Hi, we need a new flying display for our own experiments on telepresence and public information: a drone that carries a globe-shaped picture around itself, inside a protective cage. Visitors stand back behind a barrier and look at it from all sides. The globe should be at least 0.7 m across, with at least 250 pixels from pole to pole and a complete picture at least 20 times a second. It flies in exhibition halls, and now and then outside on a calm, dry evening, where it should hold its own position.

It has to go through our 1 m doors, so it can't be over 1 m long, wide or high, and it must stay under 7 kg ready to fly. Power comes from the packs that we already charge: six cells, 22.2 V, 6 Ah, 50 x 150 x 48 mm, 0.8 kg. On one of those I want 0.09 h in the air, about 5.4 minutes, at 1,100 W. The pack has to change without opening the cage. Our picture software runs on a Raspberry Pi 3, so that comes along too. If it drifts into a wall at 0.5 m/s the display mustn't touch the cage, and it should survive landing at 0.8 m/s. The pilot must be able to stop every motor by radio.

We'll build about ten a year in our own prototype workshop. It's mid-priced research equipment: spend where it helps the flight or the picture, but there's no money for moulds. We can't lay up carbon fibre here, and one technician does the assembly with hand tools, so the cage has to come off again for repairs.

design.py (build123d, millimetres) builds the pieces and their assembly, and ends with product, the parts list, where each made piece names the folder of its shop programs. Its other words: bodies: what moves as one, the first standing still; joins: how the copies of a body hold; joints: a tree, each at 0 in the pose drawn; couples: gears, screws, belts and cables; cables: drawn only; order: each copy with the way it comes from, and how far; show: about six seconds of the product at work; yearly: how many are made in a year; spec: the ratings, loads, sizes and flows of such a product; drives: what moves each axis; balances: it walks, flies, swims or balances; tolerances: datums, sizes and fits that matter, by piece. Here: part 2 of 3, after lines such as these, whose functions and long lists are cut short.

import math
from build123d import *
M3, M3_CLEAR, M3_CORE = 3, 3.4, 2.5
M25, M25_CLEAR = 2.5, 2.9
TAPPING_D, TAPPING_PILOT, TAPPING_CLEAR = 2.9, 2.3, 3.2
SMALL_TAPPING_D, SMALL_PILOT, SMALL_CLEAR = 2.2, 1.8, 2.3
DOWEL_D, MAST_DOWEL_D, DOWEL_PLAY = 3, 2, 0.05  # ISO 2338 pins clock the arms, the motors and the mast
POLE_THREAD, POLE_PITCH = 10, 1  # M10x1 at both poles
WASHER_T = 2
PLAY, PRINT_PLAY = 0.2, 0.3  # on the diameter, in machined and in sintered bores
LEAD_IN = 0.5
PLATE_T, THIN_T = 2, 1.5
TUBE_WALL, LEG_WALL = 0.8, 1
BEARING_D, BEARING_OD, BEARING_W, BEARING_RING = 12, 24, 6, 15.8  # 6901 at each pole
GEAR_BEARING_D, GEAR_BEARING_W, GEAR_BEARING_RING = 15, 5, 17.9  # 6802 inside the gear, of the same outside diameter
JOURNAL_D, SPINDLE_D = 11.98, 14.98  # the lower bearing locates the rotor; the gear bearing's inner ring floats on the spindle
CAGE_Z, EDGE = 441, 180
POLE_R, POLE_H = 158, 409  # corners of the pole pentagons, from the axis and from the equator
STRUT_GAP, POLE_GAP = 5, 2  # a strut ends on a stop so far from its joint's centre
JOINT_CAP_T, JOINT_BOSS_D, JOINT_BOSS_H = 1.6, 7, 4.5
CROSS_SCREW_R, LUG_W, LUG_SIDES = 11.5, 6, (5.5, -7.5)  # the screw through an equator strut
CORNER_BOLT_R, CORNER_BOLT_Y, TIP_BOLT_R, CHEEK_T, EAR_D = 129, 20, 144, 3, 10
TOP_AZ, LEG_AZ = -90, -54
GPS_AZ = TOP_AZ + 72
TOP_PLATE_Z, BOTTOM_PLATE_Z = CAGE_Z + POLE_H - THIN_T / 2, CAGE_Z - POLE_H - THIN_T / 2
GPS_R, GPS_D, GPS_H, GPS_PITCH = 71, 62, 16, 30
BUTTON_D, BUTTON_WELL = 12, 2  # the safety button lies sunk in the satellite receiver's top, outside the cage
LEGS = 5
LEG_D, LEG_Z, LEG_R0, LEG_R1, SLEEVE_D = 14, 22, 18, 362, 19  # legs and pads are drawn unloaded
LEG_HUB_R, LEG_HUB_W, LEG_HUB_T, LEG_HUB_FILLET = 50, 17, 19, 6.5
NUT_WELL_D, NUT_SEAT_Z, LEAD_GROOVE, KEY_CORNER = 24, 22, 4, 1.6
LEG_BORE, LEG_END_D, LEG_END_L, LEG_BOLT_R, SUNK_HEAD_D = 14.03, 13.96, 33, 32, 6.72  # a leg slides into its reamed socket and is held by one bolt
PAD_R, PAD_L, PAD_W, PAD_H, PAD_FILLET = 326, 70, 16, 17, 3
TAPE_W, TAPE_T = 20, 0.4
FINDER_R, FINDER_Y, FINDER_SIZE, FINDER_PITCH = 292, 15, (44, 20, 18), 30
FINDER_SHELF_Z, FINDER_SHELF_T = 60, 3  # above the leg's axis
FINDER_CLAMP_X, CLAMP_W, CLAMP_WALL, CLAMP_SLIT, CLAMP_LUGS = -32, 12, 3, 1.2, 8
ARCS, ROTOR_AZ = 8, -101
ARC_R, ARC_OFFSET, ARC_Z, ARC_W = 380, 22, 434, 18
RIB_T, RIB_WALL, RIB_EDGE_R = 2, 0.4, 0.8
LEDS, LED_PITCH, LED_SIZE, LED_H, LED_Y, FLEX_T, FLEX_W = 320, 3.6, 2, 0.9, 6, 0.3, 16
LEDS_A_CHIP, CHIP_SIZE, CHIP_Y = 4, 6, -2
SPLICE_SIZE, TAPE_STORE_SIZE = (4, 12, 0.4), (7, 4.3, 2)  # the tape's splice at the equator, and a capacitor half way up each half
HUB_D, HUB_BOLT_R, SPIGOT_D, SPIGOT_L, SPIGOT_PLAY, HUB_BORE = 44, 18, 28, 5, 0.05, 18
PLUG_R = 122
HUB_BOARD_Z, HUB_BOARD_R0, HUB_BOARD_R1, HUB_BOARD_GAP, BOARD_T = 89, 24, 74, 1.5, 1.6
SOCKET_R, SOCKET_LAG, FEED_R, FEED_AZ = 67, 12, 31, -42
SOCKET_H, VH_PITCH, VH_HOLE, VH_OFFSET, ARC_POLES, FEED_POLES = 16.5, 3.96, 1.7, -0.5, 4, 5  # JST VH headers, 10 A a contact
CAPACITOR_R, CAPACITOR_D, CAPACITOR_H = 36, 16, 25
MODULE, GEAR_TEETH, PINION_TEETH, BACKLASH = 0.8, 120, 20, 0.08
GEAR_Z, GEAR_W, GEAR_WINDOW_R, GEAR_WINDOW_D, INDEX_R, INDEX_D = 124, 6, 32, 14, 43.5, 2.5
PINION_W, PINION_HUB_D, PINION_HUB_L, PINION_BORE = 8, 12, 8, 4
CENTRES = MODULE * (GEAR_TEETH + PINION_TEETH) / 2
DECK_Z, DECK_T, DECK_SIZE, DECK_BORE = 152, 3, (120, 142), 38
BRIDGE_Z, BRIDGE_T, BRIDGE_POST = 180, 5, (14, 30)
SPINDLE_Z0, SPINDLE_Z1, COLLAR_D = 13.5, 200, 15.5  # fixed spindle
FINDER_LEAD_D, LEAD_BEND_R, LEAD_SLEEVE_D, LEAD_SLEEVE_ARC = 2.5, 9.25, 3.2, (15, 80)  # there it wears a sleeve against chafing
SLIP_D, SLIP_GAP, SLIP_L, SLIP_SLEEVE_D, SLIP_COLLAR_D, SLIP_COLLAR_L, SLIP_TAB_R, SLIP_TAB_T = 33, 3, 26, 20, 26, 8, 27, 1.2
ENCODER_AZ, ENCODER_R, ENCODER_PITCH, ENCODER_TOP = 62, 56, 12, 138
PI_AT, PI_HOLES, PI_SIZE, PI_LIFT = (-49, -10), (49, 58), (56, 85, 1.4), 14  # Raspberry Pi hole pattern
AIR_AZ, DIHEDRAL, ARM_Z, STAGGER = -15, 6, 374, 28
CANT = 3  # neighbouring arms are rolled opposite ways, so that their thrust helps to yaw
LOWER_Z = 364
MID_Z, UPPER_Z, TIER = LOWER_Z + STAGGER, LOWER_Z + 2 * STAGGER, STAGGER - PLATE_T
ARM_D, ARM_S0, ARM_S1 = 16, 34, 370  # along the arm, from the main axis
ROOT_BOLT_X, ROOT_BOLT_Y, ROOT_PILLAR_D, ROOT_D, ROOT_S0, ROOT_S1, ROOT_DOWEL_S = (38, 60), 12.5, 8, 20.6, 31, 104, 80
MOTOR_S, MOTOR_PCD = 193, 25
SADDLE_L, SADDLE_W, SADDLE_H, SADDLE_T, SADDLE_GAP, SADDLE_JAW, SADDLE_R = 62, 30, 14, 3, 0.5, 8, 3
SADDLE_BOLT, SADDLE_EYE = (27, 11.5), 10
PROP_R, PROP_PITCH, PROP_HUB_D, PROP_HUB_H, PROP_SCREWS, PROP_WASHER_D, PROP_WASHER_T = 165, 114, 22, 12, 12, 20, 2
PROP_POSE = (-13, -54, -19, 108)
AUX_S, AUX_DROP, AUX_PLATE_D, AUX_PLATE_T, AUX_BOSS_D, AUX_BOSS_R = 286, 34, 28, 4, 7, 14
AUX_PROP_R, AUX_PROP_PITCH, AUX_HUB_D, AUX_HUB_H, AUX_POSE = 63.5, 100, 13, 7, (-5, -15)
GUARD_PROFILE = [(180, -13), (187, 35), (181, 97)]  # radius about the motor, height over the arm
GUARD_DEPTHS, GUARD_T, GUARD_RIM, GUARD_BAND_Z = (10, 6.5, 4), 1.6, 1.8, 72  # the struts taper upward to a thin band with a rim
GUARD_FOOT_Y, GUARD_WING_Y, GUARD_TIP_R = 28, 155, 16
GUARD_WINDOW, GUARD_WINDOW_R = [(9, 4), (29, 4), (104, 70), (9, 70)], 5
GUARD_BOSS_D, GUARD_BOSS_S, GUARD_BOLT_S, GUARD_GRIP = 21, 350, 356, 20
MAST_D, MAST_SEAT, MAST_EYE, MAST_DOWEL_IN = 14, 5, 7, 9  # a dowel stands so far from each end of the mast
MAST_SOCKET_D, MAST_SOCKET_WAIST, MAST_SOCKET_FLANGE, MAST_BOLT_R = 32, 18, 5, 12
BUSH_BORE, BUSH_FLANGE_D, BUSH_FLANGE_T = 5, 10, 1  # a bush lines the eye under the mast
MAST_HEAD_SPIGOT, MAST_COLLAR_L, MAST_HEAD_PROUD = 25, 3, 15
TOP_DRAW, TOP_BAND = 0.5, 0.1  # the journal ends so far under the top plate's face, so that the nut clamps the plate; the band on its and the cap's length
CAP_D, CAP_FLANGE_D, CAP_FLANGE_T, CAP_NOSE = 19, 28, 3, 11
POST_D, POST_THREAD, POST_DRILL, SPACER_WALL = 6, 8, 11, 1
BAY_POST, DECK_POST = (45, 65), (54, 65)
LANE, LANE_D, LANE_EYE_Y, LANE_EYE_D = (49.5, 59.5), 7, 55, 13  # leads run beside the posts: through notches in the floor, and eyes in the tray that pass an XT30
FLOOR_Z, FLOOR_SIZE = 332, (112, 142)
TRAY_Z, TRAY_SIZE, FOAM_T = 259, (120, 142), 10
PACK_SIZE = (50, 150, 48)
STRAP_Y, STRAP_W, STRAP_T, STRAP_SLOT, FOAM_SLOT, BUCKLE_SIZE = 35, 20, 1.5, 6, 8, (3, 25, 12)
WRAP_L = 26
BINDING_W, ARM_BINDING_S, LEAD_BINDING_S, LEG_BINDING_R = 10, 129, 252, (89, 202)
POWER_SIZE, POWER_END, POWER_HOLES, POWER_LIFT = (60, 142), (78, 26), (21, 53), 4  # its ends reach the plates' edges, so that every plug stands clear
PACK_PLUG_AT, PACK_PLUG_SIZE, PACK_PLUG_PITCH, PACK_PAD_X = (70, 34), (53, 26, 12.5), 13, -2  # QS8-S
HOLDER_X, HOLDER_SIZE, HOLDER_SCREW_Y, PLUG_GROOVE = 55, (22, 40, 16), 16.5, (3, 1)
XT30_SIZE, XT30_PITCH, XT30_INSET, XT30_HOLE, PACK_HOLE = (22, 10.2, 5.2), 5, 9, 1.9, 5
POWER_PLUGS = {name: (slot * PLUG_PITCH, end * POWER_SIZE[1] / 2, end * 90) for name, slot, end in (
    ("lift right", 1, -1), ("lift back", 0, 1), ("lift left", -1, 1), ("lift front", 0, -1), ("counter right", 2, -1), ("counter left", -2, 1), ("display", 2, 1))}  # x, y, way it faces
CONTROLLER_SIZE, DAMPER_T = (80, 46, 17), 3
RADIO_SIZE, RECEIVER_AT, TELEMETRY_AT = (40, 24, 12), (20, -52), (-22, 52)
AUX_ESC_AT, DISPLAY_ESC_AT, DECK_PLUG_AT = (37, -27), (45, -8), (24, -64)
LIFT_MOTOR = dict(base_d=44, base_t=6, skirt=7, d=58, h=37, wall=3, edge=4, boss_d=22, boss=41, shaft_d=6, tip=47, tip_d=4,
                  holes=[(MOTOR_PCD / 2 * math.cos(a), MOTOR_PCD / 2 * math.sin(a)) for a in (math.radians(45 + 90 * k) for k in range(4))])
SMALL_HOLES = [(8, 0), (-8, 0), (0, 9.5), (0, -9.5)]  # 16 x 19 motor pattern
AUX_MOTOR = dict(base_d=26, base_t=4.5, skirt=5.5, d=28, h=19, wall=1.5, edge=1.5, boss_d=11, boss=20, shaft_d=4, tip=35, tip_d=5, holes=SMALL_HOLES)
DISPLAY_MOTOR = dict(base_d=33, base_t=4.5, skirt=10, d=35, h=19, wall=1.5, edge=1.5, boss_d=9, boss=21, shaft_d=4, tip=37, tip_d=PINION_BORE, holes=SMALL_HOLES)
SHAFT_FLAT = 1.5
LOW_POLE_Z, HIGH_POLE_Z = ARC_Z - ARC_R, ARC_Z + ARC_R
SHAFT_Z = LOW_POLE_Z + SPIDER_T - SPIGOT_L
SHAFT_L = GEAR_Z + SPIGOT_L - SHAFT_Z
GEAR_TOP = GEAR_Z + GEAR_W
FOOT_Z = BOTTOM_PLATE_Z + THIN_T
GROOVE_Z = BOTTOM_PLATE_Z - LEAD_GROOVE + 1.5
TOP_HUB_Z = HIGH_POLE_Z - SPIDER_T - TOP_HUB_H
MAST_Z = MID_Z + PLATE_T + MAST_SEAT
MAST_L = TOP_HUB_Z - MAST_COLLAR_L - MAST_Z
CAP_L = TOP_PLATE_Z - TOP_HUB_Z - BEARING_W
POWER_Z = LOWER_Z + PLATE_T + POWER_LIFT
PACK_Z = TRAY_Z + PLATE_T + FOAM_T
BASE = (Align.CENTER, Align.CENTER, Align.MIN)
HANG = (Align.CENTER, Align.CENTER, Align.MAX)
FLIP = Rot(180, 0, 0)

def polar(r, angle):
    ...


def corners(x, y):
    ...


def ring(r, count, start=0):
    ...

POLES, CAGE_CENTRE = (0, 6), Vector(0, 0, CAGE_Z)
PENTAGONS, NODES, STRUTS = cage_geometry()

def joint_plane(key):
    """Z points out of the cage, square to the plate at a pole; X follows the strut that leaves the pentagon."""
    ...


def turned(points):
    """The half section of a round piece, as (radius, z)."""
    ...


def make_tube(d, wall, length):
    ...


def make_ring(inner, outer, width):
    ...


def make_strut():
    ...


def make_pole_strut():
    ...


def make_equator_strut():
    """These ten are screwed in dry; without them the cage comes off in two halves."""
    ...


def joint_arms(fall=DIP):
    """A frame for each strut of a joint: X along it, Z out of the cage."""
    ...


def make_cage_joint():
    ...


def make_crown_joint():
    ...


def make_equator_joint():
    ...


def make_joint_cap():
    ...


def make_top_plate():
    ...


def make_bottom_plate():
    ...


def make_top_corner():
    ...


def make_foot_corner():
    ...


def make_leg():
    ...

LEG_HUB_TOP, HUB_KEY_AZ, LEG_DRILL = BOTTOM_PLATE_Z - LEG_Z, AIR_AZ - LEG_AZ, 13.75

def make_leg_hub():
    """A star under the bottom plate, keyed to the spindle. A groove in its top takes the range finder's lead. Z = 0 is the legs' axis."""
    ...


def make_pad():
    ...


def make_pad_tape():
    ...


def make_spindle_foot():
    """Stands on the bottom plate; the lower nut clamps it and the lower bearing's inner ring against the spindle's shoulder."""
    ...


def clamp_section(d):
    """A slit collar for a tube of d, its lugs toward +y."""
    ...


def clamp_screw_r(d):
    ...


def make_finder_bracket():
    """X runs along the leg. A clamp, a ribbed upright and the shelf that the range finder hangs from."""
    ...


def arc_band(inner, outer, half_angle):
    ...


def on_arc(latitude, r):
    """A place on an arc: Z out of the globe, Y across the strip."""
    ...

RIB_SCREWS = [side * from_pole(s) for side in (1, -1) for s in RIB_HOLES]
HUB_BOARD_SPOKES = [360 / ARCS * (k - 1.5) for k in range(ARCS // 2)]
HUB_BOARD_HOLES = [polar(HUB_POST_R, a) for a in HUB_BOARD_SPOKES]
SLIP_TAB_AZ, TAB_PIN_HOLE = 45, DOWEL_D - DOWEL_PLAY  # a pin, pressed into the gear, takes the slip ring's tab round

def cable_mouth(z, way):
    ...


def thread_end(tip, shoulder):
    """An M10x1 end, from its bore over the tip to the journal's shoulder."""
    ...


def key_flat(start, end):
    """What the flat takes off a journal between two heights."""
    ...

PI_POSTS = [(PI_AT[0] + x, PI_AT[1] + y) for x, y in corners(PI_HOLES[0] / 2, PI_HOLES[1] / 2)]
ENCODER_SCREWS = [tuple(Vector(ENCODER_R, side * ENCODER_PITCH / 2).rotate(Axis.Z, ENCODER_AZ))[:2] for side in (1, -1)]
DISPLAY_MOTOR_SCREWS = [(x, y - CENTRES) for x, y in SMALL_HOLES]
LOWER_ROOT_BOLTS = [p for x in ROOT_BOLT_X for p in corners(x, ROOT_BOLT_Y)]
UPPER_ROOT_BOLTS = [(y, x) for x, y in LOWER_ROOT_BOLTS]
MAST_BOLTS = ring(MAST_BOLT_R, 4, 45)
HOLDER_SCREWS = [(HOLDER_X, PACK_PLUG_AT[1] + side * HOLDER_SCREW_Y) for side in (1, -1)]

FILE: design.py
def make_arm_root():
    """Stands between two centre plates and sets the arm's rise. The origin lies on the main axis, on the lower of the two."""
    along = Pos(0, 0, ARM_Z - LOWER_Z - PLATE_T) * Rot(0, 90 - DIHEDRAL, 0)
    bore = (ARM_D + PRINT_PLAY) / 2
    with BuildPart() as root:
        with BuildSketch():
            with Locations(*[(x, 0) for x in ROOT_BOLT_X]):
                SlotCenterToCenter(2 * ROOT_BOLT_Y, ROOT_PILLAR_D, rotation=90)
        extrude(amount=TIER)
        with Locations(along * Pos(0, 0, ROOT_S0)):
            Cylinder(ROOT_D / 2, ROOT_S1 - ROOT_S0, align=BASE)
            Cylinder(ARM_D / 2 - 2, ROOT_S1, align=BASE, mode=Mode.SUBTRACT)
        with Locations(along * Pos(0, 0, ARM_S0)):
            Cylinder(bore, ROOT_S1, align=BASE, mode=Mode.SUBTRACT)
        with Locations(along * Pos(0, 0, ROOT_S1 - LEAD_IN)):
            Cone(bore, bore + LEAD_IN, LEAD_IN, align=BASE, mode=Mode.SUBTRACT)
        with Locations(along * Pos(0, 0, ROOT_DOWEL_S) * Rot(90, 0, 0)):
            Cylinder(DOWEL_D / 2 + DOWEL_PLAY, 2 * ROOT_D, mode=Mode.SUBTRACT)
        with Locations(*[(x, side * ROOT_BOLT_Y) for x in ROOT_BOLT_X for side in (1, -1)]):
            Hole(M3_CLEAR / 2)
        split(bisect_by=Plane.XY)
    return root.part


def arm_holes(cant, counter):
    """(station, angle from the arm's +Y, diameter, whether it passes both walls). The motor stands toward -X; the root's dowel lies level and so sets the cant."""
    pin = DOWEL_D + DOWEL_PLAY
    return [(ROOT_DOWEL_S, -cant, pin, True), (MOTOR_S + SADDLE_BOLT[0], 90, pin, False), (GUARD_BOLT_S, 0, TAPPING_CLEAR, True), *([(AUX_S, 180 - cant, DOWEL_D, False)] if counter else [])]


LOWER_ARM_HOLES, UPPER_ARM_HOLES = arm_holes(CANT, True), arm_holes(-CANT, False)


def make_arm(holes=LOWER_ARM_HOLES):
    with BuildPart() as arm:
        add(make_tube(ARM_D, TUBE_WALL, ARM_S1 - ARM_S0))
        for station, angle, d, through in holes:
            with Locations(Plane((0, 0, station - ARM_S0), z_dir=(*polar(1, 90 + angle), 0))):
                Cylinder(d / 2, 2 * ARM_D, align=Align.CENTER if through else BASE, mode=Mode.SUBTRACT)
    return arm.part


def make_upper_arm():
    return make_arm(UPPER_ARM_HOLES)


def make_saddle(bolt_d, holes):
    """Half of a motor mount: a plate on two jaws. The arm runs along X through the origin."""
    with BuildPart() as saddle:
        with BuildSketch(Plane.XY.offset(SADDLE_GAP)):
            RectangleRounded(SADDLE_L, SADDLE_W, SADDLE_R)
        extrude(amount=SADDLE_H - SADDLE_GAP)
        Box(SADDLE_L - 2 * SADDLE_JAW, 2 * SADDLE_W, SADDLE_H - SADDLE_T, align=BASE, mode=Mode.SUBTRACT)
        Cylinder(ARM_D / 2, 2 * SADDLE_L, rotation=(0, 90, 0), mode=Mode.SUBTRACT)
        Hole(SADDLE_EYE / 2)
        with Locations(*corners(*SADDLE_BOLT)):
            Hole(bolt_d / 2)
        if holes:
            with Locations(*holes):
                Hole(M3_CLEAR / 2)
            with Locations((SADDLE_BOLT[0], 0)):
                Hole(DOWEL_D / 2)
    return saddle.part


def make_motor_saddle():
    return make_saddle(M3, LIFT_MOTOR["holes"])


def make_under_saddle():
    return make_saddle(M3_CLEAR, [])


def make_prop_washer():
    with BuildPart() as washer:
        with BuildSketch():
            Circle(PROP_WASHER_D / 2)
            with Locations((PROP_SCREWS / 2, 0), (-PROP_SCREWS / 2, 0)):
                Circle(TAPPING_CLEAR / 2, mode=Mode.SUBTRACT)
        extrude(amount=PROP_WASHER_T)
    return washer.part


def guard_shell(start, depths):
    """A third of a barrel about the motor's axis, from start under the guard's outside to depths at its foot, middle and top."""
    (r0, low), middle, (r1, high) = GUARD_PROFILE
    rows = [(r0 - 0.3, low - 1), middle, (r1 - 0.3, high + 1)]
    with BuildPart() as shell:
        with BuildSketch(Plane.XZ.rotated((0, 0, -60))):
            with BuildLine():
                outer, inner = ThreePointArc(*[(r - start, z) for r, z in rows]), ThreePointArc(*[(r - depth, z) for (r, z), depth in zip(rows, depths)])
                Line(outer @ 0, inner @ 0)
                Line(outer @ 1, inner @ 1)
            make_face()
        revolve(axis=Axis.Z, revolution_arc=120)
    return shell.part


def make_guard():
    """A bulged band round the propeller on three struts. The origin is where the motor's axis meets the arm's."""
    low, high, bore = GUARD_PROFILE[0][1], GUARD_PROFILE[2][1], (ARM_D + PRINT_PLAY) / 2
    with BuildSketch() as outline:
        Polygon((GUARD_FOOT_Y, low), (GUARD_WING_Y, high), (-GUARD_WING_Y, high), (-GUARD_FOOT_Y, low), align=None)
        fillet(outline.vertices(), GUARD_TIP_R)
    with BuildPart() as recess:
        with BuildSketch(Plane.YZ):
            add(outline.sketch)
            offset(amount=-GUARD_RIM)
            split(bisect_by=Plane.ZX.offset(GUARD_BAND_Z))
        extrude(amount=2 * PROP_R)
        add(guard_shell(GUARD_T, [2 * depth for depth in GUARD_DEPTHS]), mode=Mode.INTERSECT)
    with BuildPart() as guard:
        add(guard_shell(0, GUARD_DEPTHS))
        with BuildSketch(Plane.YZ):
            add(outline.sketch)
            with BuildSketch(mode=Mode.SUBTRACT) as windows:
                Polygon(*GUARD_WINDOW, align=None)
                fillet(windows.vertices(), GUARD_WINDOW_R)
                mirror(about=Plane.YZ)
        extrude(amount=2 * PROP_R, mode=Mode.INTERSECT)
        add(recess.part, mode=Mode.SUBTRACT)
        with Locations(Plane((GUARD_BOSS_S - MOTOR_S, 0, 0), z_dir=(1, 0, 0))):
            Cylinder(GUARD_BOSS_D / 2, GUARD_PROFILE[0][0] + MOTOR_S - GUARD_BOSS_S, align=BASE)
        with Locations(Plane((GUARD_BOLT_S - MOTOR_S, 0, 0), z_dir=(0, 1, 0))):
            Cylinder(4, GUARD_GRIP)
            with Locations((0, 0, GUARD_GRIP / 2 + 1), (0, 0, -GUARD_GRIP / 2 - 1)):
                Cylinder(4, 2, mode=Mode.SUBTRACT)
            Cylinder(M3_CLEAR / 2, 2 * GUARD_BOSS_D, mode=Mode.SUBTRACT)
        with Locations(Plane((GUARD_BOSS_S - MOTOR_S, 0, 0), z_dir=(1, 0, 0))):
            Cylinder(bore, ARM_S1 - GUARD_BOSS_S, align=BASE, mode=Mode.SUBTRACT)
            Cone(bore + LEAD_IN, bore, LEAD_IN, align=BASE, mode=Mode.SUBTRACT)
    return guard.part


def make_aux_bracket():
    """A slit collar on the arm (along X), with the plate that a counter-torque motor stands on. The tip of a screw in its side finds a hole in the arm."""
    with BuildPart() as bracket:
        with BuildSketch(Plane.XZ):
            with Locations((0, -AUX_DROP)):
                Circle(AUX_PLATE_D / 2)
            Polygon((-CLAMP_W / 2, -ARM_D / 2 - 1), (-AUX_PLATE_D / 2 + 1, 4 - AUX_DROP), (AUX_PLATE_D / 2 - 1, 4 - AUX_DROP), (CLAMP_W / 2, -ARM_D / 2 - 1), align=None)
            with Locations((0, -AUX_DROP)):
                Circle(3.5, mode=Mode.SUBTRACT)
                with Locations(*SMALL_HOLES):
                    Circle(M3_CLEAR / 2, mode=Mode.SUBTRACT)
        extrude(amount=AUX_PLATE_T)
        with BuildSketch(Plane.YZ):
            add(clamp_section(ARM_D))
        extrude(amount=CLAMP_W / 2, both=True)
        with Locations(Plane((0, 0, clamp_screw_r(ARM_D)), z_dir=(0, 1, 0))):
            Cylinder(M3_CLEAR / 2, 2 * CLAMP_LUGS, mode=Mode.SUBTRACT)
        with Locations(Plane((0, -AUX_BOSS_R, 0), z_dir=(0, 1, 0))):
            Cylinder(AUX_BOSS_D / 2, AUX_BOSS_R - ARM_D / 2 - 1, align=BASE)
            Cylinder(TAPPING_PILOT / 2, AUX_BOSS_R, align=BASE, mode=Mode.SUBTRACT)
    return bracket.part


MAST_DOWELS, MAST_DOWEL_HOLE = (MAST_DOWEL_IN, MAST_L - MAST_DOWEL_IN), MAST_DOWEL_D + DOWEL_PLAY


def mast_dowel_hole(z):
    """Through the wall toward +X."""
    with BuildPart() as hole:
        with Locations(Plane((0, 0, z), z_dir=(1, 0, 0))):
            Cylinder(MAST_DOWEL_HOLE / 2, MAST_D, align=BASE)
    return hole.part


def make_mast():
    with BuildPart() as mast:
        add(make_tube(MAST_D, TUBE_WALL, MAST_L))
        add([mast_dowel_hole(z) for z in MAST_DOWELS], mode=Mode.SUBTRACT)
    return mast.part


def make_mast_socket():
    bore, r, waist, flange = (MAST_D + PLAY / 2) / 2, MAST_SOCKET_D / 2, MAST_SOCKET_WAIST / 2, MAST_SOCKET_FLANGE
    with BuildPart() as socket:
        revolve(turned([(MAST_EYE / 2, 0), (r, 0), (r, flange), (waist, flange), (waist, TIER - flange), (r, TIER - flange), (r, TIER),
                        (bore + LEAD_IN, TIER), (bore, TIER - LEAD_IN), (bore, MAST_SEAT), (MAST_EYE / 2, MAST_SEAT)]))
        with Locations(*MAST_BOLTS):
            Hole(M3 / 2)
        add(mast_dowel_hole(MAST_SEAT + MAST_DOWEL_IN), mode=Mode.SUBTRACT)
    return socket.part


MAST_SPIGOT_D = MAST_D - 2 * TUBE_WALL - PLAY / 2
MAST_HEAD_SHOULDER = TOP_PLATE_Z + THIN_T - TOP_DRAW - TOP_HUB_Z
MAST_HEAD_TIP = TOP_PLATE_Z + THIN_T + MAST_HEAD_PROUD - TOP_HUB_Z
MAST_HEAD_FLAT = (TOP_PLATE_Z - 1 - TOP_HUB_Z, MAST_HEAD_TIP)


def make_mast_head():
    """Z = 0 is the collar that the top bearing stands on."""
    foot, r = -MAST_COLLAR_L - MAST_HEAD_SPIGOT, MAST_SPIGOT_D / 2
    with BuildPart() as head:
        revolve(turned([*cable_mouth(foot, 1), (r - LEAD_IN, foot), (r, foot + LEAD_IN), (r, -MAST_COLLAR_L), (COLLAR_D / 2, -MAST_COLLAR_L), (COLLAR_D / 2, 0), (JOURNAL_D / 2, 0),
                        *thread_end(MAST_HEAD_TIP, MAST_HEAD_SHOULDER)[::-1]]))
        add([key_flat(*MAST_HEAD_FLAT), mast_dowel_hole(-MAST_COLLAR_L - MAST_DOWEL_IN)], mode=Mode.SUBTRACT)
    return head.part


def make_mast_cap():
    """Spaces the top plate from the top bearing's inner ring; its shoulder keeps the top hub from lifting off."""
    bore = (BEARING_D + PLAY) / 2
    with BuildPart() as cap:
        revolve(turned([(bore + 0.3, 0), (COLLAR_D / 2, 0), (COLLAR_D / 2, CAP_NOSE), (CAP_D / 2, CAP_NOSE), (CAP_D / 2, CAP_L - CAP_FLANGE_T),
                        (CAP_FLANGE_D / 2, CAP_L - CAP_FLANGE_T), (CAP_FLANGE_D / 2, CAP_L), (bore, CAP_L), (bore, 0.3)]))
    return cap.part


# ================================================================ bought parts
def make_screw(d, length, button=False):
    """ISO 4762, or ISO 7380 with a button head."""
    r, key = d / 2, {M3: (2.5, 2), M25: (2, 1.5)}[d][button]
    head = [(0.95 * d, 0), (0.95 * d, 0.25), (0.8 * d, 0.28 * d), (0.42 * d, 0.55 * d)] if button else [(d * 0.917, 0), (d * 0.917, 0.9 * d), (d * 0.83, d)]
    with BuildPart() as screw:
        revolve(turned([(0, -length), (r - 0.35, -length), (r, 0.35 - length), (r, 0), *head, (0, head[-1][1])]))
        with BuildSketch(Plane.XY.offset(head[-1][1])):
            RegularPolygon(key / 2, 6, major_radius=False)
        extrude(amount=-0.55 * head[-1][1], mode=Mode.SUBTRACT)
    return screw.part


def make_sunk_screw(length):
    """ISO 10642 M3."""
    with BuildPart() as screw:
        revolve(turned([(0, -length), (M3 / 2 - 0.35, -length), (M3 / 2, 0.35 - length), (M3 / 2, (M3 - SUNK_HEAD_D) / 2), (SUNK_HEAD_D / 2, 0), (0, 0)]))
        with BuildSketch():
            RegularPolygon(1, 6, major_radius=False)
        extrude(amount=-1.3, mode=Mode.SUBTRACT)
    return screw.part


def make_tapping_screw(d, length):
    r, head, high = d / 2, 0.95 * d, 0.83 * d
    with BuildPart() as screw:
        revolve(turned([(0, -length), (0.1 * d, -length), (r, 0.8 * d - length), (r, 0), (head, 0), (head, 0.58 * high), (0.63 * d, high), (0, high)]))
        with Locations((0, 0, high)):
            Box(d, d / 4, high, mode=Mode.SUBTRACT)
            Box(d / 4, d, high, mode=Mode.SUBTRACT)
    return screw.part


def make_dowel(d, length):
    with BuildPart() as dowel:
        Cylinder(d / 2, length, align=BASE)
        chamfer(dowel.edges().filter_by(GeomType.CIRCLE), d / 10)
    return dowel.part


def make_set_screw(length):
    with BuildPart() as screw:
        revolve(turned([(0, -length), (1.15, -length), (M3 / 2, 0.35 - length), (M3 / 2, 0), (0, 0)]))
        with BuildSketch():
            RegularPolygon(0.75, 6, major_radius=False)
        extrude(amount=-1.5, mode=Mode.SUBTRACT)
    return screw.part


def make_nut(d, flats, height, collar=0):
    with BuildPart() as nut:
        with BuildSketch():
            RegularPolygon(flats / 2, 6, major_radius=False)
        extrude(amount=height)
        if collar:
            Cylinder(0.47 * flats, height + collar, align=BASE)
        Hole(d / 2)
    return nut.part


def make_box(size, r=2):
    with BuildPart() as box:
        with BuildSketch():
            RectangleRounded(size[0], size[1], r)
        extrude(amount=size[2])
        chamfer(box.edges().group_by(Axis.Z)[-1], r / 3)
    return box.part


def make_stator(m):
    with BuildPart() as stator:
        Cylinder(m["base_d"] / 2, m["base_t"], align=BASE)
        Cylinder(m["shaft_d"] + 1.5, m["h"] - m["wall"] - 0.5, align=BASE)
        Hole(m["shaft_d"] / 2 + 0.03)
        with Locations(*m["holes"]):
            Hole(M3 / 2)
    return stator.part


def make_windings(m):
    inner, outer = m["shaft_d"] + 1.5, m["d"] / 2 - m["wall"] - 0.8
    with BuildPart() as windings:
        with BuildSketch(Plane.XY.offset(m["base_t"] + 1.5)):
            Circle(outer)
            with PolarLocations(outer, 12):
                Rectangle(outer * 0.9, outer / 9, mode=Mode.SUBTRACT)
            Circle(inner, mode=Mode.SUBTRACT)
        extrude(amount=m["h"] - m["wall"] - m["base_t"] - 2.5)
    return windings.part


def make_bell(m):
    r = m["d"] / 2
    with BuildPart() as bell:
        with Locations((0, 0, m["skirt"])):
            Cylinder(r, m["h"] - m["skirt"], align=BASE)
        fillet(bell.edges().sort_by(Axis.Z)[-1], m["edge"])
        Cylinder(r - m["wall"], m["h"] - m["wall"], align=BASE, mode=Mode.SUBTRACT)
        with PolarLocations(0.64 * r, 6):
            Hole(0.19 * r)
        with Locations((0, 0, m["h"] - m["wall"])):
            Cylinder(m["boss_d"] / 2, m["boss"] - m["h"] + m["wall"], align=BASE)
            Cylinder(m["tip_d"] / 2, m["tip"] - m["h"] + m["wall"], align=BASE)
        with Locations((0, 0, 0.5)):
            Cylinder(m["shaft_d"] / 2, m["h"] - 1, align=BASE)
        if m is LIFT_MOTOR:
            with Locations((PROP_SCREWS / 2, 0), (-PROP_SCREWS / 2, 0)):
                Hole(M3 / 2)
        if m is DISPLAY_MOTOR:
            with Locations((SHAFT_FLAT, 0, m["boss"] + 2)):
                Box(2, 6, m["tip"], align=(Align.MIN, Align.CENTER, Align.MIN), mode=Mode.SUBTRACT)
    return bell.part


def make_blade(radius, pitch, hand, chords, steepest):
    """Along +X; hand 1 pulls toward +Z when it turns anticlockwise."""
    with BuildPart() as blade:
        for share, chord, thickness in chords:
            twist = min(math.degrees(math.atan(pitch / (2 * math.pi * share * radius))), steepest)
            with BuildSketch(Plane.YZ.offset(share * radius)):
                Ellipse(chord / 2, thickness / 2, rotation=hand * twist)
        loft()
    return blade.part


def make_lift_propeller(hand):
    """Two pairs of blades, crossed, one above the other."""
    blade = make_blade(PROP_R, PROP_PITCH, hand, [(0.05, 11, 4), (0.15, 16, 3.6), (0.28, 25, 3.2), (0.43, 29, 2.8), (0.62, 25, 2.2), (0.8, 18, 1.6), (0.93, 11, 1.2), (1, 4, 0.8)], 20)
    with BuildPart() as propeller:
        Cylinder(PROP_HUB_D / 2, PROP_HUB_H, align=BASE)
        for z, turn in ((PROP_HUB_H - 3.2, 0), (3.2, 90)):
            with Locations((0, 0, z)), PolarLocations(0, 2, turn):
                add(blade)
        Hole(LIFT_MOTOR["tip_d"] / 2 + 0.03)
        with Locations((PROP_SCREWS / 2, 0), (-PROP_SCREWS / 2, 0)):
            Hole(TAPPING_CLEAR / 2)
    return propeller.part


def make_aux_propeller():
    blade = make_blade(AUX_PROP_R, AUX_PROP_PITCH, 1, [(0.07, 7, 2.4), (0.25, 11, 2), (0.5, 15, 1.6), (0.75, 13, 1.3), (0.92, 8, 1), (1, 3, 0.7)], 30)
    with BuildPart() as propeller:
        Cylinder(AUX_HUB_D / 2, AUX_HUB_H, align=BASE)
        with Locations((0, 0, AUX_HUB_H / 2)), PolarLocations(0, 3):
            add(blade)
        Hole(AUX_MOTOR["tip_d"] / 2 + 0.03)
    return propeller.part


TAPE_HALF = math.degrees(LEDS * LED_PITCH / (ARC_R + RIB_T) / 2)


def make_led_tape():
    """A flexible circuit with one row of LEDs and a driver chip for every four."""
    face = ARC_R + RIB_T + FLEX_T
    with BuildPart() as tape:
        extrude(arc_band(ARC_R + RIB_T, face, TAPE_HALF), amount=FLEX_W / 2, both=True)
        for count, size, y in ((LEDS, LED_SIZE, LED_Y), (LEDS // LEDS_A_CHIP, CHIP_SIZE, CHIP_Y)):
            with Locations(*[on_arc(TAPE_HALF * ((2 * k + 1) / count - 1), face - FLEX_T / 2) * Pos(0, y, 0) for k in range(count)]):
                Box(size, size, LED_H + FLEX_T / 2, align=BASE)
        for latitude, (length, width, height) in ((0, SPLICE_SIZE), (TAPE_HALF / 2, TAPE_STORE_SIZE), (-TAPE_HALF / 2, TAPE_STORE_SIZE)):
            with Locations(on_arc(latitude, face - FLEX_T / 2) * Pos(0, CHIP_Y + 0.5, 0)):
                Box(length, width, height + FLEX_T / 2, align=BASE)
    return tape.part


def make_arc_plug():
    """A mated pair of four-pole plugs; its back follows the rib."""
    with BuildPart() as plug:
        Box(24, 12, 6, align=HANG)
        with Locations((2, 0, -6)):
            Box(10, 5, 1.5, align=HANG)
        with Locations((0, 0, -ARC_R)):
            Cylinder(ARC_R, ARC_W, rotation=(90, 0, 0), mode=Mode.INTERSECT)
    return plug.part


def make_lead_sleeve():
    """About the centre of the lead's bend."""
    start, end = LEAD_SLEEVE_ARC
    with BuildPart() as sleeve:
        with BuildSketch(Plane(Rot(0, start, 0) * Plane.YZ.location * Pos(0, -LEAD_BEND_R, 0))):
            Circle(LEAD_SLEEVE_D / 2)
            Circle(FINDER_LEAD_D / 2, mode=Mode.SUBTRACT)
        revolve(axis=Axis.Y, revolution_arc=end - start)
    return sleeve.part


def make_mast_bush():
    with BuildPart() as bush:
        Cylinder((MAST_EYE - PLAY / 2) / 2, PLATE_T + MAST_SEAT, align=BASE)
        Cylinder(BUSH_FLANGE_D / 2, BUSH_FLANGE_T, align=HANG)
        Hole(BUSH_BORE / 2)
    return bush.part


def make_board_socket(poles):
    """A JST VH header with its plug."""
    with BuildPart() as socket:
        Box(8.5, VH_PITCH * poles, 9.4, align=BASE)
        Box(7, VH_PITCH * poles - 0.4, SOCKET_H, align=BASE)
    return socket.part


def make_power_plug(size):
    """A mated XT pair along X, keyed by two bevelled edges."""
    with BuildPart() as plug:
        Box(*size, align=BASE)
        chamfer(plug.edges().filter_by(Axis.X).group_by(Axis.Y)[-1], size[2] / 4)
        with Locations((0, 0, size[2])):
            Box(0.6, size[1], 1, mode=Mode.SUBTRACT)
    return plug.part


def make_battery_plug():
    with BuildPart() as plug:
        add(make_power_plug(PACK_PLUG_SIZE))
        with Locations((HOLDER_X - PACK_PLUG_AT[0], 0, PACK_PLUG_SIZE[2])):
            Box(PLUG_GROOVE[0], 2 * PACK_PLUG_SIZE[1], PLUG_GROOVE[1], align=HANG, mode=Mode.SUBTRACT)
    return plug.part


def make_capacitor():
    with BuildPart() as capacitor:
        Cylinder(CAPACITOR_D / 2, CAPACITOR_H, align=BASE)
        fillet(capacitor.edges().sort_by(Axis.Z)[-1], 1)
    return capacitor.part


SLIP_SET_Z = SLIP_GAP + SLIP_L + 0.5 + SLIP_COLLAR_L / 2


def make_slip_core():
    """The slip ring's fixed sleeve, held by its set screw alone. Z = 0 is the gear's top."""
    bore, r, top = GEAR_BEARING_D / 2 + 0.02, SLIP_SLEEVE_D / 2, SLIP_GAP + SLIP_L + 0.5
    with BuildPart() as core:
        revolve(turned([(bore, SLIP_GAP), (r, SLIP_GAP), (r, top), (SLIP_COLLAR_D / 2, top), (SLIP_COLLAR_D / 2, top + SLIP_COLLAR_L), (bore, top + SLIP_COLLAR_L)]))
        with Locations(Plane((0, 0, SLIP_SET_Z), z_dir=(1, 0, 0))):
            Cylinder(M3 / 2, SLIP_COLLAR_D, align=BASE, mode=Mode.SUBTRACT)
    return core.part


def make_slip_housing():
    """Its forked tab floats on the gear's pin."""
    with BuildPart() as housing:
        with Locations((0, 0, SLIP_GAP)):
            Cylinder(SLIP_D / 2, SLIP_L, align=BASE)
            Box(SLIP_TAB_R + 4, 8, SLIP_TAB_T, align=(Align.MIN, Align.CENTER, Align.MIN))
        Hole(SLIP_SLEEVE_D / 2 + 0.05)
        with BuildSketch():
            with Locations((SLIP_TAB_R + 2, 0)):
                SlotCenterToCenter(6, DOWEL_D + DOWEL_PLAY)
        extrude(amount=2 * SLIP_GAP, mode=Mode.SUBTRACT)
    return housing.part


def make_encoder():
    """An optical fork round the gear's rim. The origin is midway between the screws on its mounting face."""
    with BuildPart() as encoder:
        with Locations((-4.5, 0, 0)):
            Box(21, ENCODER_PITCH + 8, 2 * (ENCODER_TOP - GEAR_Z) - GEAR_W - 2, align=HANG)
        with Locations((-5, 0, GEAR_Z + GEAR_W / 2 - ENCODER_TOP)):
            Box(20, 30, GEAR_W + 4, align=(Align.MAX, Align.CENTER, Align.CENTER), mode=Mode.SUBTRACT)
        with Locations((0, ENCODER_PITCH / 2), (0, -ENCODER_PITCH / 2)):
            Hole(M3 / 2, 8)
    return encoder.part


PI_SHIFT = 10  # from the holes' centre to the board's


def make_computer():
    """Raspberry Pi 3, about the centre of its holes."""
    with BuildPart() as computer:
        with BuildSketch():
            with Locations((0, PI_SHIFT)):
                RectangleRounded(PI_SIZE[0], PI_SIZE[1], 3)
            with GridLocations(*PI_HOLES, 2, 2):
                Circle(1.375, mode=Mode.SUBTRACT)
        extrude(amount=PI_SIZE[2])
        for x, y, size in ((-19, 45.5, (13, 17, 15.5)), (-1, 45.5, (13, 17, 15.5)), (17.5, 43.5, (16, 21, 13.5)), (-24.5, 0, (5, 51, 8.5)), (-3, -5, (14, 14, 1.2)), (23, -0.5, (11, 15, 6)), (25.5, -21, (5, 8, 3))):
            with Locations((x, y, PI_SIZE[2])):
                Box(*size, align=BASE)
    return computer.part


def make_gps():
    with BuildPart() as gps:
        Cylinder(GPS_D / 2, GPS_H, align=BASE)
        fillet(gps.edges().sort_by(Axis.Z)[-1], 5)
        with Locations((0, 0, GPS_H - BUTTON_WELL)):
            Cylinder(BUTTON_D / 2 + 1, 2 * BUTTON_WELL, align=BASE, mode=Mode.SUBTRACT)
            Cylinder(BUTTON_D / 2, BUTTON_WELL - 0.5, align=BASE)
        with Locations((GPS_PITCH / 2, 0), (-GPS_PITCH / 2, 0)):
            Cylinder(M3 / 2, 8, align=BASE, mode=Mode.SUBTRACT)
    return gps.part


def make_finder():
    """Two barrels look down; the origin is the middle of the mounting face."""
    with BuildPart() as finder:
        with BuildSketch():
            RectangleRounded(*FINDER_SIZE[:2], 2)
        extrude(amount=-FINDER_SIZE[2])
        with Locations((11, 0, -FINDER_SIZE[2]), (-11, 0, -FINDER_SIZE[2])):
            Cylinder(7.5, 22, align=HANG)
            with Locations((0, 0, -22)):
                Cylinder(6.3, 3, align=BASE, mode=Mode.SUBTRACT)
        with Locations((FINDER_PITCH / 2, 0), (-FINDER_PITCH / 2, 0)):
            Hole(M3 / 2, 7)
    return finder.part


def make_pack():
    with BuildPart() as pack:
        Box(*PACK_SIZE, align=BASE)
        fillet(pack.edges(), 3)
    return pack.part


def make_strap():
    """Round the pack and under the tray. Z = 0 is the tray's underside."""
    height = PACK_Z + PACK_SIZE[2] - TRAY_Z
    with BuildPart() as strap:
        with BuildSketch(Plane.XZ):
            with Locations((0, height / 2)):
                RectangleRounded(PACK_SIZE[0] + 2 * STRAP_T, height + 2 * STRAP_T, 2 + STRAP_T)
                RectangleRounded(PACK_SIZE[0], height, 2, mode=Mode.SUBTRACT)
        extrude(amount=STRAP_W / 2, both=True)
        with Locations(((PACK_SIZE[0] + STRAP_T) / 2, 0, height - BUCKLE_SIZE[2] - 8)):
            Box(*BUCKLE_SIZE, align=(Align.MIN, Align.CENTER, Align.MIN))
    return strap.part


LANE_OFF = math.dist(BAY_POST, LANE)


def make_wrap():
    """Tape round a post and the leads beside it."""
    with BuildPart() as wrap:
        with BuildSketch():
            with Locations((LANE_OFF / 2, 0)):
                SlotCenterToCenter(LANE_OFF, POST_D + 2 * TAPE_T)
                SlotCenterToCenter(LANE_OFF, POST_D, mode=Mode.SUBTRACT)
        extrude(amount=WRAP_L)
    return wrap.part


def make_binding(d, bundle):
    """Tape round a tube along Z and the leads that lie toward +X."""
    lead_d, offset = bundle
    angle = math.degrees(math.acos((d - lead_d) / 2 / offset))
    with BuildPart() as binding:
        with BuildSketch():
            for grow, mode in ((TAPE_T, Mode.ADD), (0, Mode.SUBTRACT)):
                (x, y), (u, v) = polar(d / 2 + grow, angle), polar(lead_d / 2 + grow, angle)
                with BuildLine():
                    ThreePointArc((x, y), (-d / 2 - grow, 0), (x, -y))
                    Line((x, -y), (offset + u, -v))
                    ThreePointArc((offset + u, -v), (offset + lead_d / 2 + grow, 0), (offset + u, v))
                    Line((offset + u, v), (x, y))
                make_face(mode=mode)
        extrude(amount=BINDING_W / 2, both=True)
    return binding.part


# ================================================================ where each copy stands
AIR, ROTOR = Rot(0, 0, AIR_AZ), Rot(0, 0, ROTOR_AZ)
ALONG_X = Rot(0, 90, 0)
ARM_NAMES = ["right", "back", "left", "front"]
ROOTS = [AIR * Rot(0, 0, 90 * k) * Pos(0, 0, STAGGER * (k % 2)) for k in range(4)]

ARM_LINES = [root * Pos(0, 0, ARM_Z) * Rot(0, -DIHEDRAL, 0) for root in ROOTS]
ARMS = [line * Rot(CANT * (-1) ** k, 0, 0) for k, line in enumerate(ARM_LINES)]
MOUNTS = [arm * Pos(MOTOR_S, 0, 0) for arm in ARMS]
LIFTS = [mount * Pos(0, 0, SADDLE_H) for mount in MOUNTS]
SPUN = [lift * Rot(0, 0, turn) for lift, turn in zip(LIFTS, PROP_POSE)]
AUX_CLAMPS = [line * Pos(AUX_S, 0, 0) for line in ARM_LINES[::2]]
AUXES = [clamp * Pos(0, 0, -AUX_DROP) * Rot(-90, 0, 0) for clamp in AUX_CLAMPS]
AUX_SPUN = [aux * Rot(0, 0, turn - 90) for aux, turn in zip(AUXES, AUX_POSE)]
LEG_FRAMES = [Rot(0, 0, LEG_AZ + 360 / LEGS * k) * Pos(0, 0, LEG_Z) for k in range(LEGS)]
FINDER = LEG_FRAMES[0] * Pos(FINDER_R, 0, 0)
TOP = Rot(0, 0, GPS_AZ) * Pos(0, 0, TOP_PLATE_Z)
SPOKES = [ROTOR * Rot(0, 0, 360 / ARCS * k) for k in range(ARCS)]
ARC_FRAMES = [spoke * Pos(ARC_OFFSET, 0, ARC_Z) for spoke in SPOKES]
HUB_BOARDS = [ROTOR * Rot(0, 0, 180 / ARCS + 180 * k) * Pos(0, 0, HUB_BOARD_Z) for k in range(2)]
DISPLAY_DRIVE = AIR * Pos(0, -CENTRES, DECK_Z) * FLIP
# A gap of the pinion faces the gear's tooth that lies on the line of centres; the gear stands so many teeth past it.
MESH = (ROTOR_AZ - AIR_AZ + 90) * GEAR_TEETH / PINION_TEETH + 180 / PINION_TEETH
PINION = DISPLAY_DRIVE * Rot(0, 0, MESH + 90) * Pos(0, 0, DISPLAY_MOTOR["boss"])
ENCODER = AIR * Rot(0, 0, ENCODER_AZ) * Pos(ENCODER_R, 0, ENCODER_TOP)
PLUG_LATITUDE = -math.degrees(math.acos((PLUG_R - ARC_OFFSET) / ARC_R))
TOP_KEYS, FOOT_KEYS = ([key for key in NODES if key[0] == pole] for pole in POLES)
CROWN_KEYS = [key for key in NODES if key[1] in POLES]
POLE_STRUTS = [(key, key[::-1]) for key in TOP_KEYS + FOOT_KEYS]
EQUATOR_STRUTS = [(a, b) for a, b in STRUTS if (NODES[a].Z - CAGE_Z) * (NODES[b].Z - CAGE_Z) < 0]
CAGE_STRUTS = [(a, b) for a, b in STRUTS if a[0] not in POLES and b[0] not in POLES and (a, b) not in EQUATOR_STRUTS]
EQUATOR_KEYS = [key for ends in EQUATOR_STRUTS for key in ends]
JOINT_KEYS = [key for key in NODES if not set(key) & set(POLES) and key not in EQUATOR_KEYS]
CAPPED_KEYS = CROWN_KEYS + JOINT_KEYS + EQUATOR_KEYS
POLE_CORNERS = [joint_plane(key).location for key in TOP_KEYS + FOOT_KEYS]
CORNER_BOLTS = [corner * Pos(TIP_BOLT_R - POLE_R, 0, 0) for corner in POLE_CORNERS[:5]] + [corner * Pos(CORNER_BOLT_R - POLE_R, side * CORNER_BOLT_Y, 0) for corner in POLE_CORNERS for side in (1, -1)]


def strut_place(a, b, gap):
    """Z along the strut, X out of the cage."""
    way, out = (NODES[b] - NODES[a]).normalized(), NODES[a] - CAGE_CENTRE
    return Plane(NODES[a] + way * gap, x_dir=out - way * out.dot(way), z_dir=way).location


def at(frame, points, z=0, down=False):
    """Places at points (x, y) of a frame, at height z; down turns them over."""
    return [frame * Pos(x, y, z) * (FLIP if down else Location()) for x, y in points]


def toward_lane(post, z):
    return [AIR * Pos(x, y, z) * Rot(0, 0, math.degrees(math.atan2(v - y, u - x))) for (x, y), (u, v) in zip(corners(*post), corners(*LANE))]


AXIS = [(0, 0)]
DECK_TOP, FLOOR_TOP, POWER_TOP = DECK_Z + DECK_T, FLOOR_Z + THIN_T, POWER_Z + BOARD_T
BEARINGS, GEAR_BEARING = [Pos(0, 0, SHAFT_Z), Pos(0, 0, TOP_HUB_Z)], [Pos(0, 0, SHAFT_Z + SHAFT_L - GEAR_BEARING_W)]
POST_PLUG_Z = DECK_TOP + 39
PLACES = {
    "Strut": [strut_place(a, b, STRUT_GAP) for a, b in CAGE_STRUTS],
    "Pole strut": [strut_place(a, b, POLE_GAP) for a, b in POLE_STRUTS],
    "Equator strut": [strut_place(a, b, STRUT_GAP) for a, b in EQUATOR_STRUTS],
    "Equator joint": [joint_plane(key).location for key in EQUATOR_KEYS],
    "Equator screw": [joint_plane(key).location * joint_arms()[0] * Pos(CROSS_SCREW_R, LUG_SIDES[0], 0) * Rot(-90, 0, 0) for key in EQUATOR_KEYS],
    "Joint cap": [joint_plane(key).location for key in CAPPED_KEYS],
    "Joint screw": [joint_plane(key).offset(JOINT_BOSS_H).location for key in CAPPED_KEYS],
    "Cage joint": [joint_plane(key).location for key in JOINT_KEYS],
    "Crown joint": [joint_plane(key).location for key in CROWN_KEYS],
    "Top corner": POLE_CORNERS[:5],
    "Foot corner": POLE_CORNERS[5:],
    "Top plate": [TOP],
    "Bottom plate": [Rot(0, 0, LEG_AZ) * Pos(0, 0, BOTTOM_PLATE_Z)],
    "Corner bolt": [bolt * Pos(0, 0, -THIN_T / 2) * FLIP for bolt in CORNER_BOLTS],
    "Corner nut": [bolt * Pos(0, 0, THIN_T / 2 + CHEEK_T) for bolt in CORNER_BOLTS],
    "Satellite receiver": [TOP * Pos(GPS_R, 0, THIN_T)],
    "Receiver screw": at(TOP, [(GPS_R - GPS_PITCH / 2, 0), (GPS_R + GPS_PITCH / 2, 0)], down=True),
    "Pole washer": [Pos(0, 0, NUT_SEAT_Z) * FLIP, Pos(0, 0, BRIDGE_Z + BRIDGE_T), Pos(0, 0, TOP_PLATE_Z + THIN_T)],
    "Foot nut": [Pos(0, 0, NUT_SEAT_Z - WASHER_T) * FLIP],
    "Pole nut": [Pos(0, 0, BRIDGE_Z + BRIDGE_T + WASHER_T), Pos(0, 0, TOP_PLATE_Z + THIN_T + WASHER_T)],
    "Leg": [leg * Pos(LEG_R0, 0, 0) * ALONG_X for leg in LEG_FRAMES],
    "Leg hub": LEG_FRAMES[:1],
    "Leg bolt": at(LEG_FRAMES[0], ring(LEG_BOLT_R, LEGS), LEG_HUB_TOP - LEG_HUB_T, down=True),
    "Leg nut": at(LEG_FRAMES[0], ring(LEG_BOLT_R, LEGS), LEG_HUB_TOP + THIN_T),
    "Pad": [leg * Pos(PAD_R, 0, 0) * Plane.YZ.location for leg in LEG_FRAMES],
    "Pad tape": [leg * Pos(PAD_R, 0, 0) * Plane.YZ.location for leg in LEG_FRAMES],
    "Spindle foot": [Pos(0, 0, FOOT_Z)],
    "Finder bracket": [FINDER],
    "Range finder": [FINDER * Pos(0, FINDER_Y, FINDER_SHELF_Z)],
    "Finder screw": at(FINDER, [(FINDER_PITCH / 2, FINDER_Y), (-FINDER_PITCH / 2, FINDER_Y)], FINDER_SHELF_Z + FINDER_SHELF_T),
    "Clamp bolt": [FINDER * Pos(FINDER_CLAMP_X, -clamp_screw_r(LEG_D), CLAMP_LUGS / 2)] + [c * Pos(0, -CLAMP_LUGS / 2, clamp_screw_r(ARM_D)) * Rot(90, 0, 0) for c in AUX_CLAMPS],
    "Clamp nut": [FINDER * Pos(FINDER_CLAMP_X, -clamp_screw_r(LEG_D), -CLAMP_LUGS / 2) * FLIP] + [c * Pos(0, CLAMP_LUGS / 2, clamp_screw_r(ARM_D)) * Rot(-90, 0, 0) for c in AUX_CLAMPS],

    "Arc rib": ARC_FRAMES,
    "LED tape": ARC_FRAMES,
    "Arc plug": [arc * on_arc(PLUG_LATITUDE, ARC_R) for arc in ARC_FRAMES],
    "Rib screw": [arc * on_arc(latitude, ARC_R + RIB_WALL) for arc in ARC_FRAMES for latitude in RIB_SCREWS],
    "Top spider": at(ROTOR, AXIS, HIGH_POLE_Z, down=True),
    "Bottom spider": at(ROTOR, AXIS, LOW_POLE_Z),
    "Top hub": at(ROTOR, AXIS, TOP_HUB_Z),
    "Spider screw": at(ROTOR, ring(HUB_BOLT_R, 4), HIGH_POLE_Z) + at(ROTOR, ring(HUB_BOLT_R, 4), LOW_POLE_Z, down=True),
    "Drive shaft": at(ROTOR, AXIS, SHAFT_Z),
    "Hub board": HUB_BOARDS,
    "Hub board screw": [p for board in HUB_BOARDS for p in at(board, HUB_BOARD_HOLES, BOARD_T)],
    "Arc socket": [board * Rot(0, 0, a - SOCKET_LAG) * Pos(SOCKET_R, 0, BOARD_T) for board in HUB_BOARDS for a in HUB_BOARD_SPOKES],
    "Feed socket": [board * Rot(0, 0, FEED_AZ) * Pos(FEED_R, 0, BOARD_T) for board in HUB_BOARDS],
    "Bulk capacitor": [board * Pos(CAPACITOR_R, 0, BOARD_T) for board in HUB_BOARDS],
    "Gear": at(ROTOR, AXIS, GEAR_Z),
    "Gear screw": at(ROTOR, ring(HUB_BOLT_R, 4), GEAR_TOP),
    "Bearing inner ring": BEARINGS,
    "Bearing outer ring": BEARINGS,
    "Gear bearing inner ring": GEAR_BEARING,
    "Gear bearing outer ring": GEAR_BEARING,
    "Spindle": at(AIR, AXIS, SPINDLE_Z0),
    "Lead sleeve": [AIR * Pos(LEAD_BEND_R, 0, GROOVE_Z + LEAD_BEND_R)],
    "Slip ring core": at(AIR, AXIS, GEAR_TOP),
    "Slip ring housing": at(ROTOR * Rot(0, 0, SLIP_TAB_AZ), AXIS, GEAR_TOP),
    "Slip ring set screw": [AIR * Pos(SPINDLE_D / 2 + 6, 0, GEAR_TOP + SLIP_SET_Z) * ALONG_X],
    "Tab pin": at(ROTOR, [polar(SLIP_TAB_R, SLIP_TAB_AZ)], GEAR_Z),

    "Deck": at(AIR, AXIS, DECK_Z),
    "Bridge": at(AIR, AXIS, BRIDGE_Z),
    "Bridge post": at(AIR, corners(*BRIDGE_POST), DECK_TOP),
    "Bridge screw": at(AIR, corners(*BRIDGE_POST), DECK_Z, down=True) + at(AIR, corners(*BRIDGE_POST), BRIDGE_Z + BRIDGE_T),
    "Display stator": [DISPLAY_DRIVE],
    "Display windings": [DISPLAY_DRIVE],
    "Display bell": [PINION * Pos(0, 0, -DISPLAY_MOTOR["boss"])],
    "Display motor screw": at(AIR, DISPLAY_MOTOR_SCREWS, DECK_TOP),
    "Pinion": [PINION],
    "Pinion set screw": [PINION * Pos(SHAFT_FLAT + 4, 0, PINION_W + PINION_HUB_L / 2) * ALONG_X],
    "Encoder": [ENCODER],
    "Encoder block": [ENCODER],
    "Encoder screw": at(AIR, ENCODER_SCREWS, DECK_TOP),
    "Computer": at(AIR, [PI_AT], DECK_TOP + PI_LIFT),
    "Computer standoff": at(AIR, PI_POSTS, DECK_TOP),
    "Computer screw": at(AIR, PI_POSTS, DECK_Z, down=True) + at(AIR, PI_POSTS, DECK_TOP + PI_LIFT + PI_SIZE[2]),
    "Display controller": [AIR * Pos(*DISPLAY_ESC_AT, DECK_TOP) * Rot(0, 0, 90)],
    "Line plug": [AIR * Pos(*DECK_PLUG_AT, DECK_TOP), toward_lane(DECK_POST, POST_PLUG_Z)[0] * Pos(POST_D / 2, 0, 0) * ALONG_X],

    "Deck post": at(AIR, corners(*DECK_POST), DECK_TOP),
    "Deck post screw": at(AIR, corners(*DECK_POST), TRAY_Z + PLATE_T) + at(AIR, corners(*DECK_POST), DECK_Z, down=True),
    "Tray": at(AIR, AXIS, TRAY_Z),
    "Tray pad": at(AIR, AXIS, TRAY_Z + PLATE_T),
    "Tray screw": at(AIR, corners(*BAY_POST), TRAY_Z, down=True),
    "Battery": at(AIR, AXIS, PACK_Z),
    "Strap": at(AIR, [(0, STRAP_Y), (0, -STRAP_Y)], TRAY_Z),
    "Bay post": at(AIR, corners(*BAY_POST), TRAY_Z + PLATE_T),
    "Cable wrap": toward_lane(BAY_POST, PACK_Z + 2) + toward_lane(DECK_POST, TRAY_Z - WRAP_L - 8),
    "Floor plate": at(AIR, AXIS, FLOOR_Z),
    "Floor spacer": at(AIR, corners(*BAY_POST), FLOOR_TOP),
    "Hanger screw": at(AIR, corners(*BAY_POST), LOWER_Z + PLATE_T),
    "Damper": at(AIR, AXIS, FLOOR_TOP),
    "Flight controller": at(AIR, AXIS, FLOOR_TOP + DAMPER_T),
    "Radio receiver": at(AIR, [RECEIVER_AT], FLOOR_TOP),
    "Telemetry radio": at(AIR, [TELEMETRY_AT], FLOOR_TOP),
    "Battery plug": at(AIR, [PACK_PLUG_AT], FLOOR_TOP),
    "Plug holder": at(AIR, [(HOLDER_X, PACK_PLUG_AT[1])], FLOOR_TOP),
    "Holder screw": at(AIR, HOLDER_SCREWS, FLOOR_Z, down=True),

    "Lower plate": at(AIR, AXIS, LOWER_Z),
    "Middle plate": at(AIR, AXIS, MID_Z),
    "Upper plate": at(AIR, AXIS, UPPER_Z),
    "Power board": at(AIR, AXIS, POWER_Z),
    "Power board spacer": at(AIR, corners(*POWER_HOLES), LOWER_Z + PLATE_T),
    "Power board bolt": at(AIR, corners(*POWER_HOLES), POWER_TOP),
    "Power board nut": at(AIR, corners(*POWER_HOLES), LOWER_Z, down=True),
    "Board plug": [AIR * Pos(x, y, POWER_TOP) * Rot(0, 0, way) for x, y, way in POWER_PLUGS.values()],
    "Arm root": [root * Pos(0, 0, LOWER_Z + PLATE_T) for root in ROOTS],
    "Root bolt": at(AIR, UPPER_ROOT_BOLTS, UPPER_Z + PLATE_T) + at(AIR, LOWER_ROOT_BOLTS, MID_Z + PLATE_T),
    "Root nut": at(AIR, UPPER_ROOT_BOLTS, MID_Z, down=True) + at(AIR, LOWER_ROOT_BOLTS, LOWER_Z, down=True),
    "Mast socket": at(AIR, AXIS, MID_Z + PLATE_T),
    "Mast bush": at(AIR, AXIS, MID_Z),
    "Mast socket screw": at(AIR, MAST_BOLTS, MID_Z, down=True) + at(AIR, MAST_BOLTS, UPPER_Z + PLATE_T),
    "Mast": at(AIR, AXIS, MAST_Z),
    "Mast head": at(AIR, AXIS, TOP_HUB_Z),
    "Mast dowel": [AIR * Pos(d / 2 - 4, 0, MAST_Z + z) * ALONG_X for d, z in zip((MAST_SOCKET_WAIST, MAST_D), MAST_DOWELS)],
    "Mast cap": [Pos(0, 0, TOP_HUB_Z + BEARING_W)],
    "Arm": [arm * Pos(ARM_S0, 0, 0) * ALONG_X for arm in ARMS[::2]],
    "Upper arm": [arm * Pos(ARM_S0, 0, 0) * ALONG_X for arm in ARMS[1::2]],
    "Root dowel": [line * Pos(ROOT_DOWEL_S, -10, 0) * Rot(-90, 0, 0) for line in ARM_LINES],
    "Saddle dowel": [mount * Pos(SADDLE_BOLT[0], 0, SADDLE_H) * FLIP for mount in MOUNTS],
    "Arm binding": [arm * Pos(ARM_BINDING_S, 0, 0) * ALONG_X for arm in ARMS],
    "Lead binding": [line * Pos(LEAD_BINDING_S, 0, 0) * ALONG_X * Rot(0, 0, -90) for line in ARM_LINES[::2]],
    "Leg binding": [LEG_FRAMES[0] * Pos(r, 0, 0) * ALONG_X * Rot(0, 0, 90) for r in LEG_BINDING_R],
    "Motor saddle": MOUNTS,
    "Under saddle": [mount * FLIP for mount in MOUNTS],
    "Saddle screw": [p for mount in MOUNTS for p in at(mount, corners(*SADDLE_BOLT), -SADDLE_H, down=True)],
    "Lift stator": LIFTS,
    "Lift windings": LIFTS,
    "Lift bell": SPUN,
    "Lift motor screw": [p for lift in LIFTS for p in at(lift, LIFT_MOTOR["holes"], -SADDLE_T, down=True)],
    "Lift controller": [mount * Pos(0, 0, -SADDLE_H) * FLIP for mount in MOUNTS],
    "Anticlockwise propeller": [p * Pos(0, 0, LIFT_MOTOR["boss"]) for p in SPUN[::2]],
    "Clockwise propeller": [p * Pos(0, 0, LIFT_MOTOR["boss"]) for p in SPUN[1::2]],
    "Propeller washer": [p * Pos(0, 0, LIFT_MOTOR["boss"] + PROP_HUB_H) for p in SPUN],
    "Propeller screw": [s for p in SPUN for s in at(p, ring(PROP_SCREWS / 2, 2), LIFT_MOTOR["boss"] + PROP_HUB_H + PROP_WASHER_T)],
    "Black guard": [MOUNTS[0], MOUNTS[1], MOUNTS[3]],
    "White guard": [MOUNTS[2]],
    "Guard bolt": [arm * Pos(GUARD_BOLT_S, -GUARD_GRIP / 2, 0) * Rot(90, 0, 0) for arm in ARMS],
    "Guard nut": [arm * Pos(GUARD_BOLT_S, GUARD_GRIP / 2, 0) * Rot(-90, 0, 0) for arm in ARMS],
    "Counter bracket": AUX_CLAMPS,
    "Bracket screw": [clamp * Pos(0, -AUX_BOSS_R, 0) * Rot(90, 0, 0) for clamp in AUX_CLAMPS],
    "Counter stator": AUXES,
    "Counter windings": AUXES,
    "Counter bell": AUX_SPUN,
    "Counter motor screw": [p for aux in AUXES for p in at(aux, SMALL_HOLES, -AUX_PLATE_T, down=True)],
    "Counter propeller": [p * Pos(0, 0, AUX_MOTOR["boss"]) for p in AUX_SPUN],
    "Counter propeller nut": [p * Pos(0, 0, AUX_MOTOR["boss"] + AUX_HUB_H) for p in AUX_SPUN],
    "Counter controller": [root * Pos(*AUX_ESC_AT, MID_Z + PLATE_T) for root in ROOTS[::2]],
}


def copies(name, piece):
    return [place * piece for place in PLACES[name]]


if __name__ == "__main__":
    lock_nut, guard, xt30 = make_nut(M3, 5.5, 2.4, 1.6), make_guard(), make_power_plug(XT30_SIZE)
    tapping = make_tapping_screw(TAPPING_D, 9.5)
    button = {length: make_screw(M3, length, True) for length in (8, 10, 12, 14, 16, 22, 35)}
    assembly = Compound(children=[
        *copies("Strut", make_strut()),  # Strut
        *copies("Pole strut", make_pole_strut()),  # Pole strut
        *copies("Equator strut", make_equator_strut()),  # Equator strut
        *copies("Cage joint", make_cage_joint()),  # Cage joint
        *copies("Crown joint", make_crown_joint()),  # Crown joint
        *copies("Equator joint", make_equator_joint()),  # Equator joint
        *copies("Equator screw", make_tapping_screw(SMALL_TAPPING_D, 13)),  # Equator screw
        *copies("Joint cap", make_joint_cap()),  # Joint cap
        *copies("Joint screw", tapping),  # Joint screw
        *copies("Top corner", make_top_corner()),  # Top corner
        *copies("Foot corner", make_foot_corner()),  # Foot corner
        *copies("Top plate", make_top_plate()),  # Top plate
        *copies("Bottom plate", make_bottom_plate()),  # Bottom plate
        *copies("Corner bolt", button[10]),  # Corner bolt
        *copies("Corner nut", lock_nut),  # Corner nut
        *copies("Satellite receiver", make_gps()),  # Satellite receiver
        *copies("Receiver screw", button[8]),  # Receiver screw
        *copies("Pole washer", make_ring(10.5, 20, WASHER_T)),  # Pole washer
        *copies("Pole nut", make_nut(POLE_THREAD, 16, 8.4, 3)),  # Pole nut
        *copies("Foot nut", make_nut(POLE_THREAD, 16, 5)),  # Foot nut
        *copies("Leg", make_leg()),  # Leg
        *copies("Leg hub", make_leg_hub()),  # Leg hub
        *copies("Leg bolt", make_sunk_screw(25)),  # Leg bolt
        *copies("Leg nut", lock_nut),  # Leg nut
        *copies("Pad", make_pad()),  # Pad
        *copies("Pad tape", make_pad_tape()),  # Pad tape
        *copies("Spindle foot", make_spindle_foot()),  # Spindle foot
        *copies("Finder bracket", make_finder_bracket()),  # Finder bracket
        *copies("Range finder", make_finder()),  # Range finder
        *copies("Finder screw", button[8]),  # Finder screw
        *copies("Clamp bolt", button[14]),  # Clamp bolt
        *copies("Clamp nut", lock_nut),  # Clamp nut
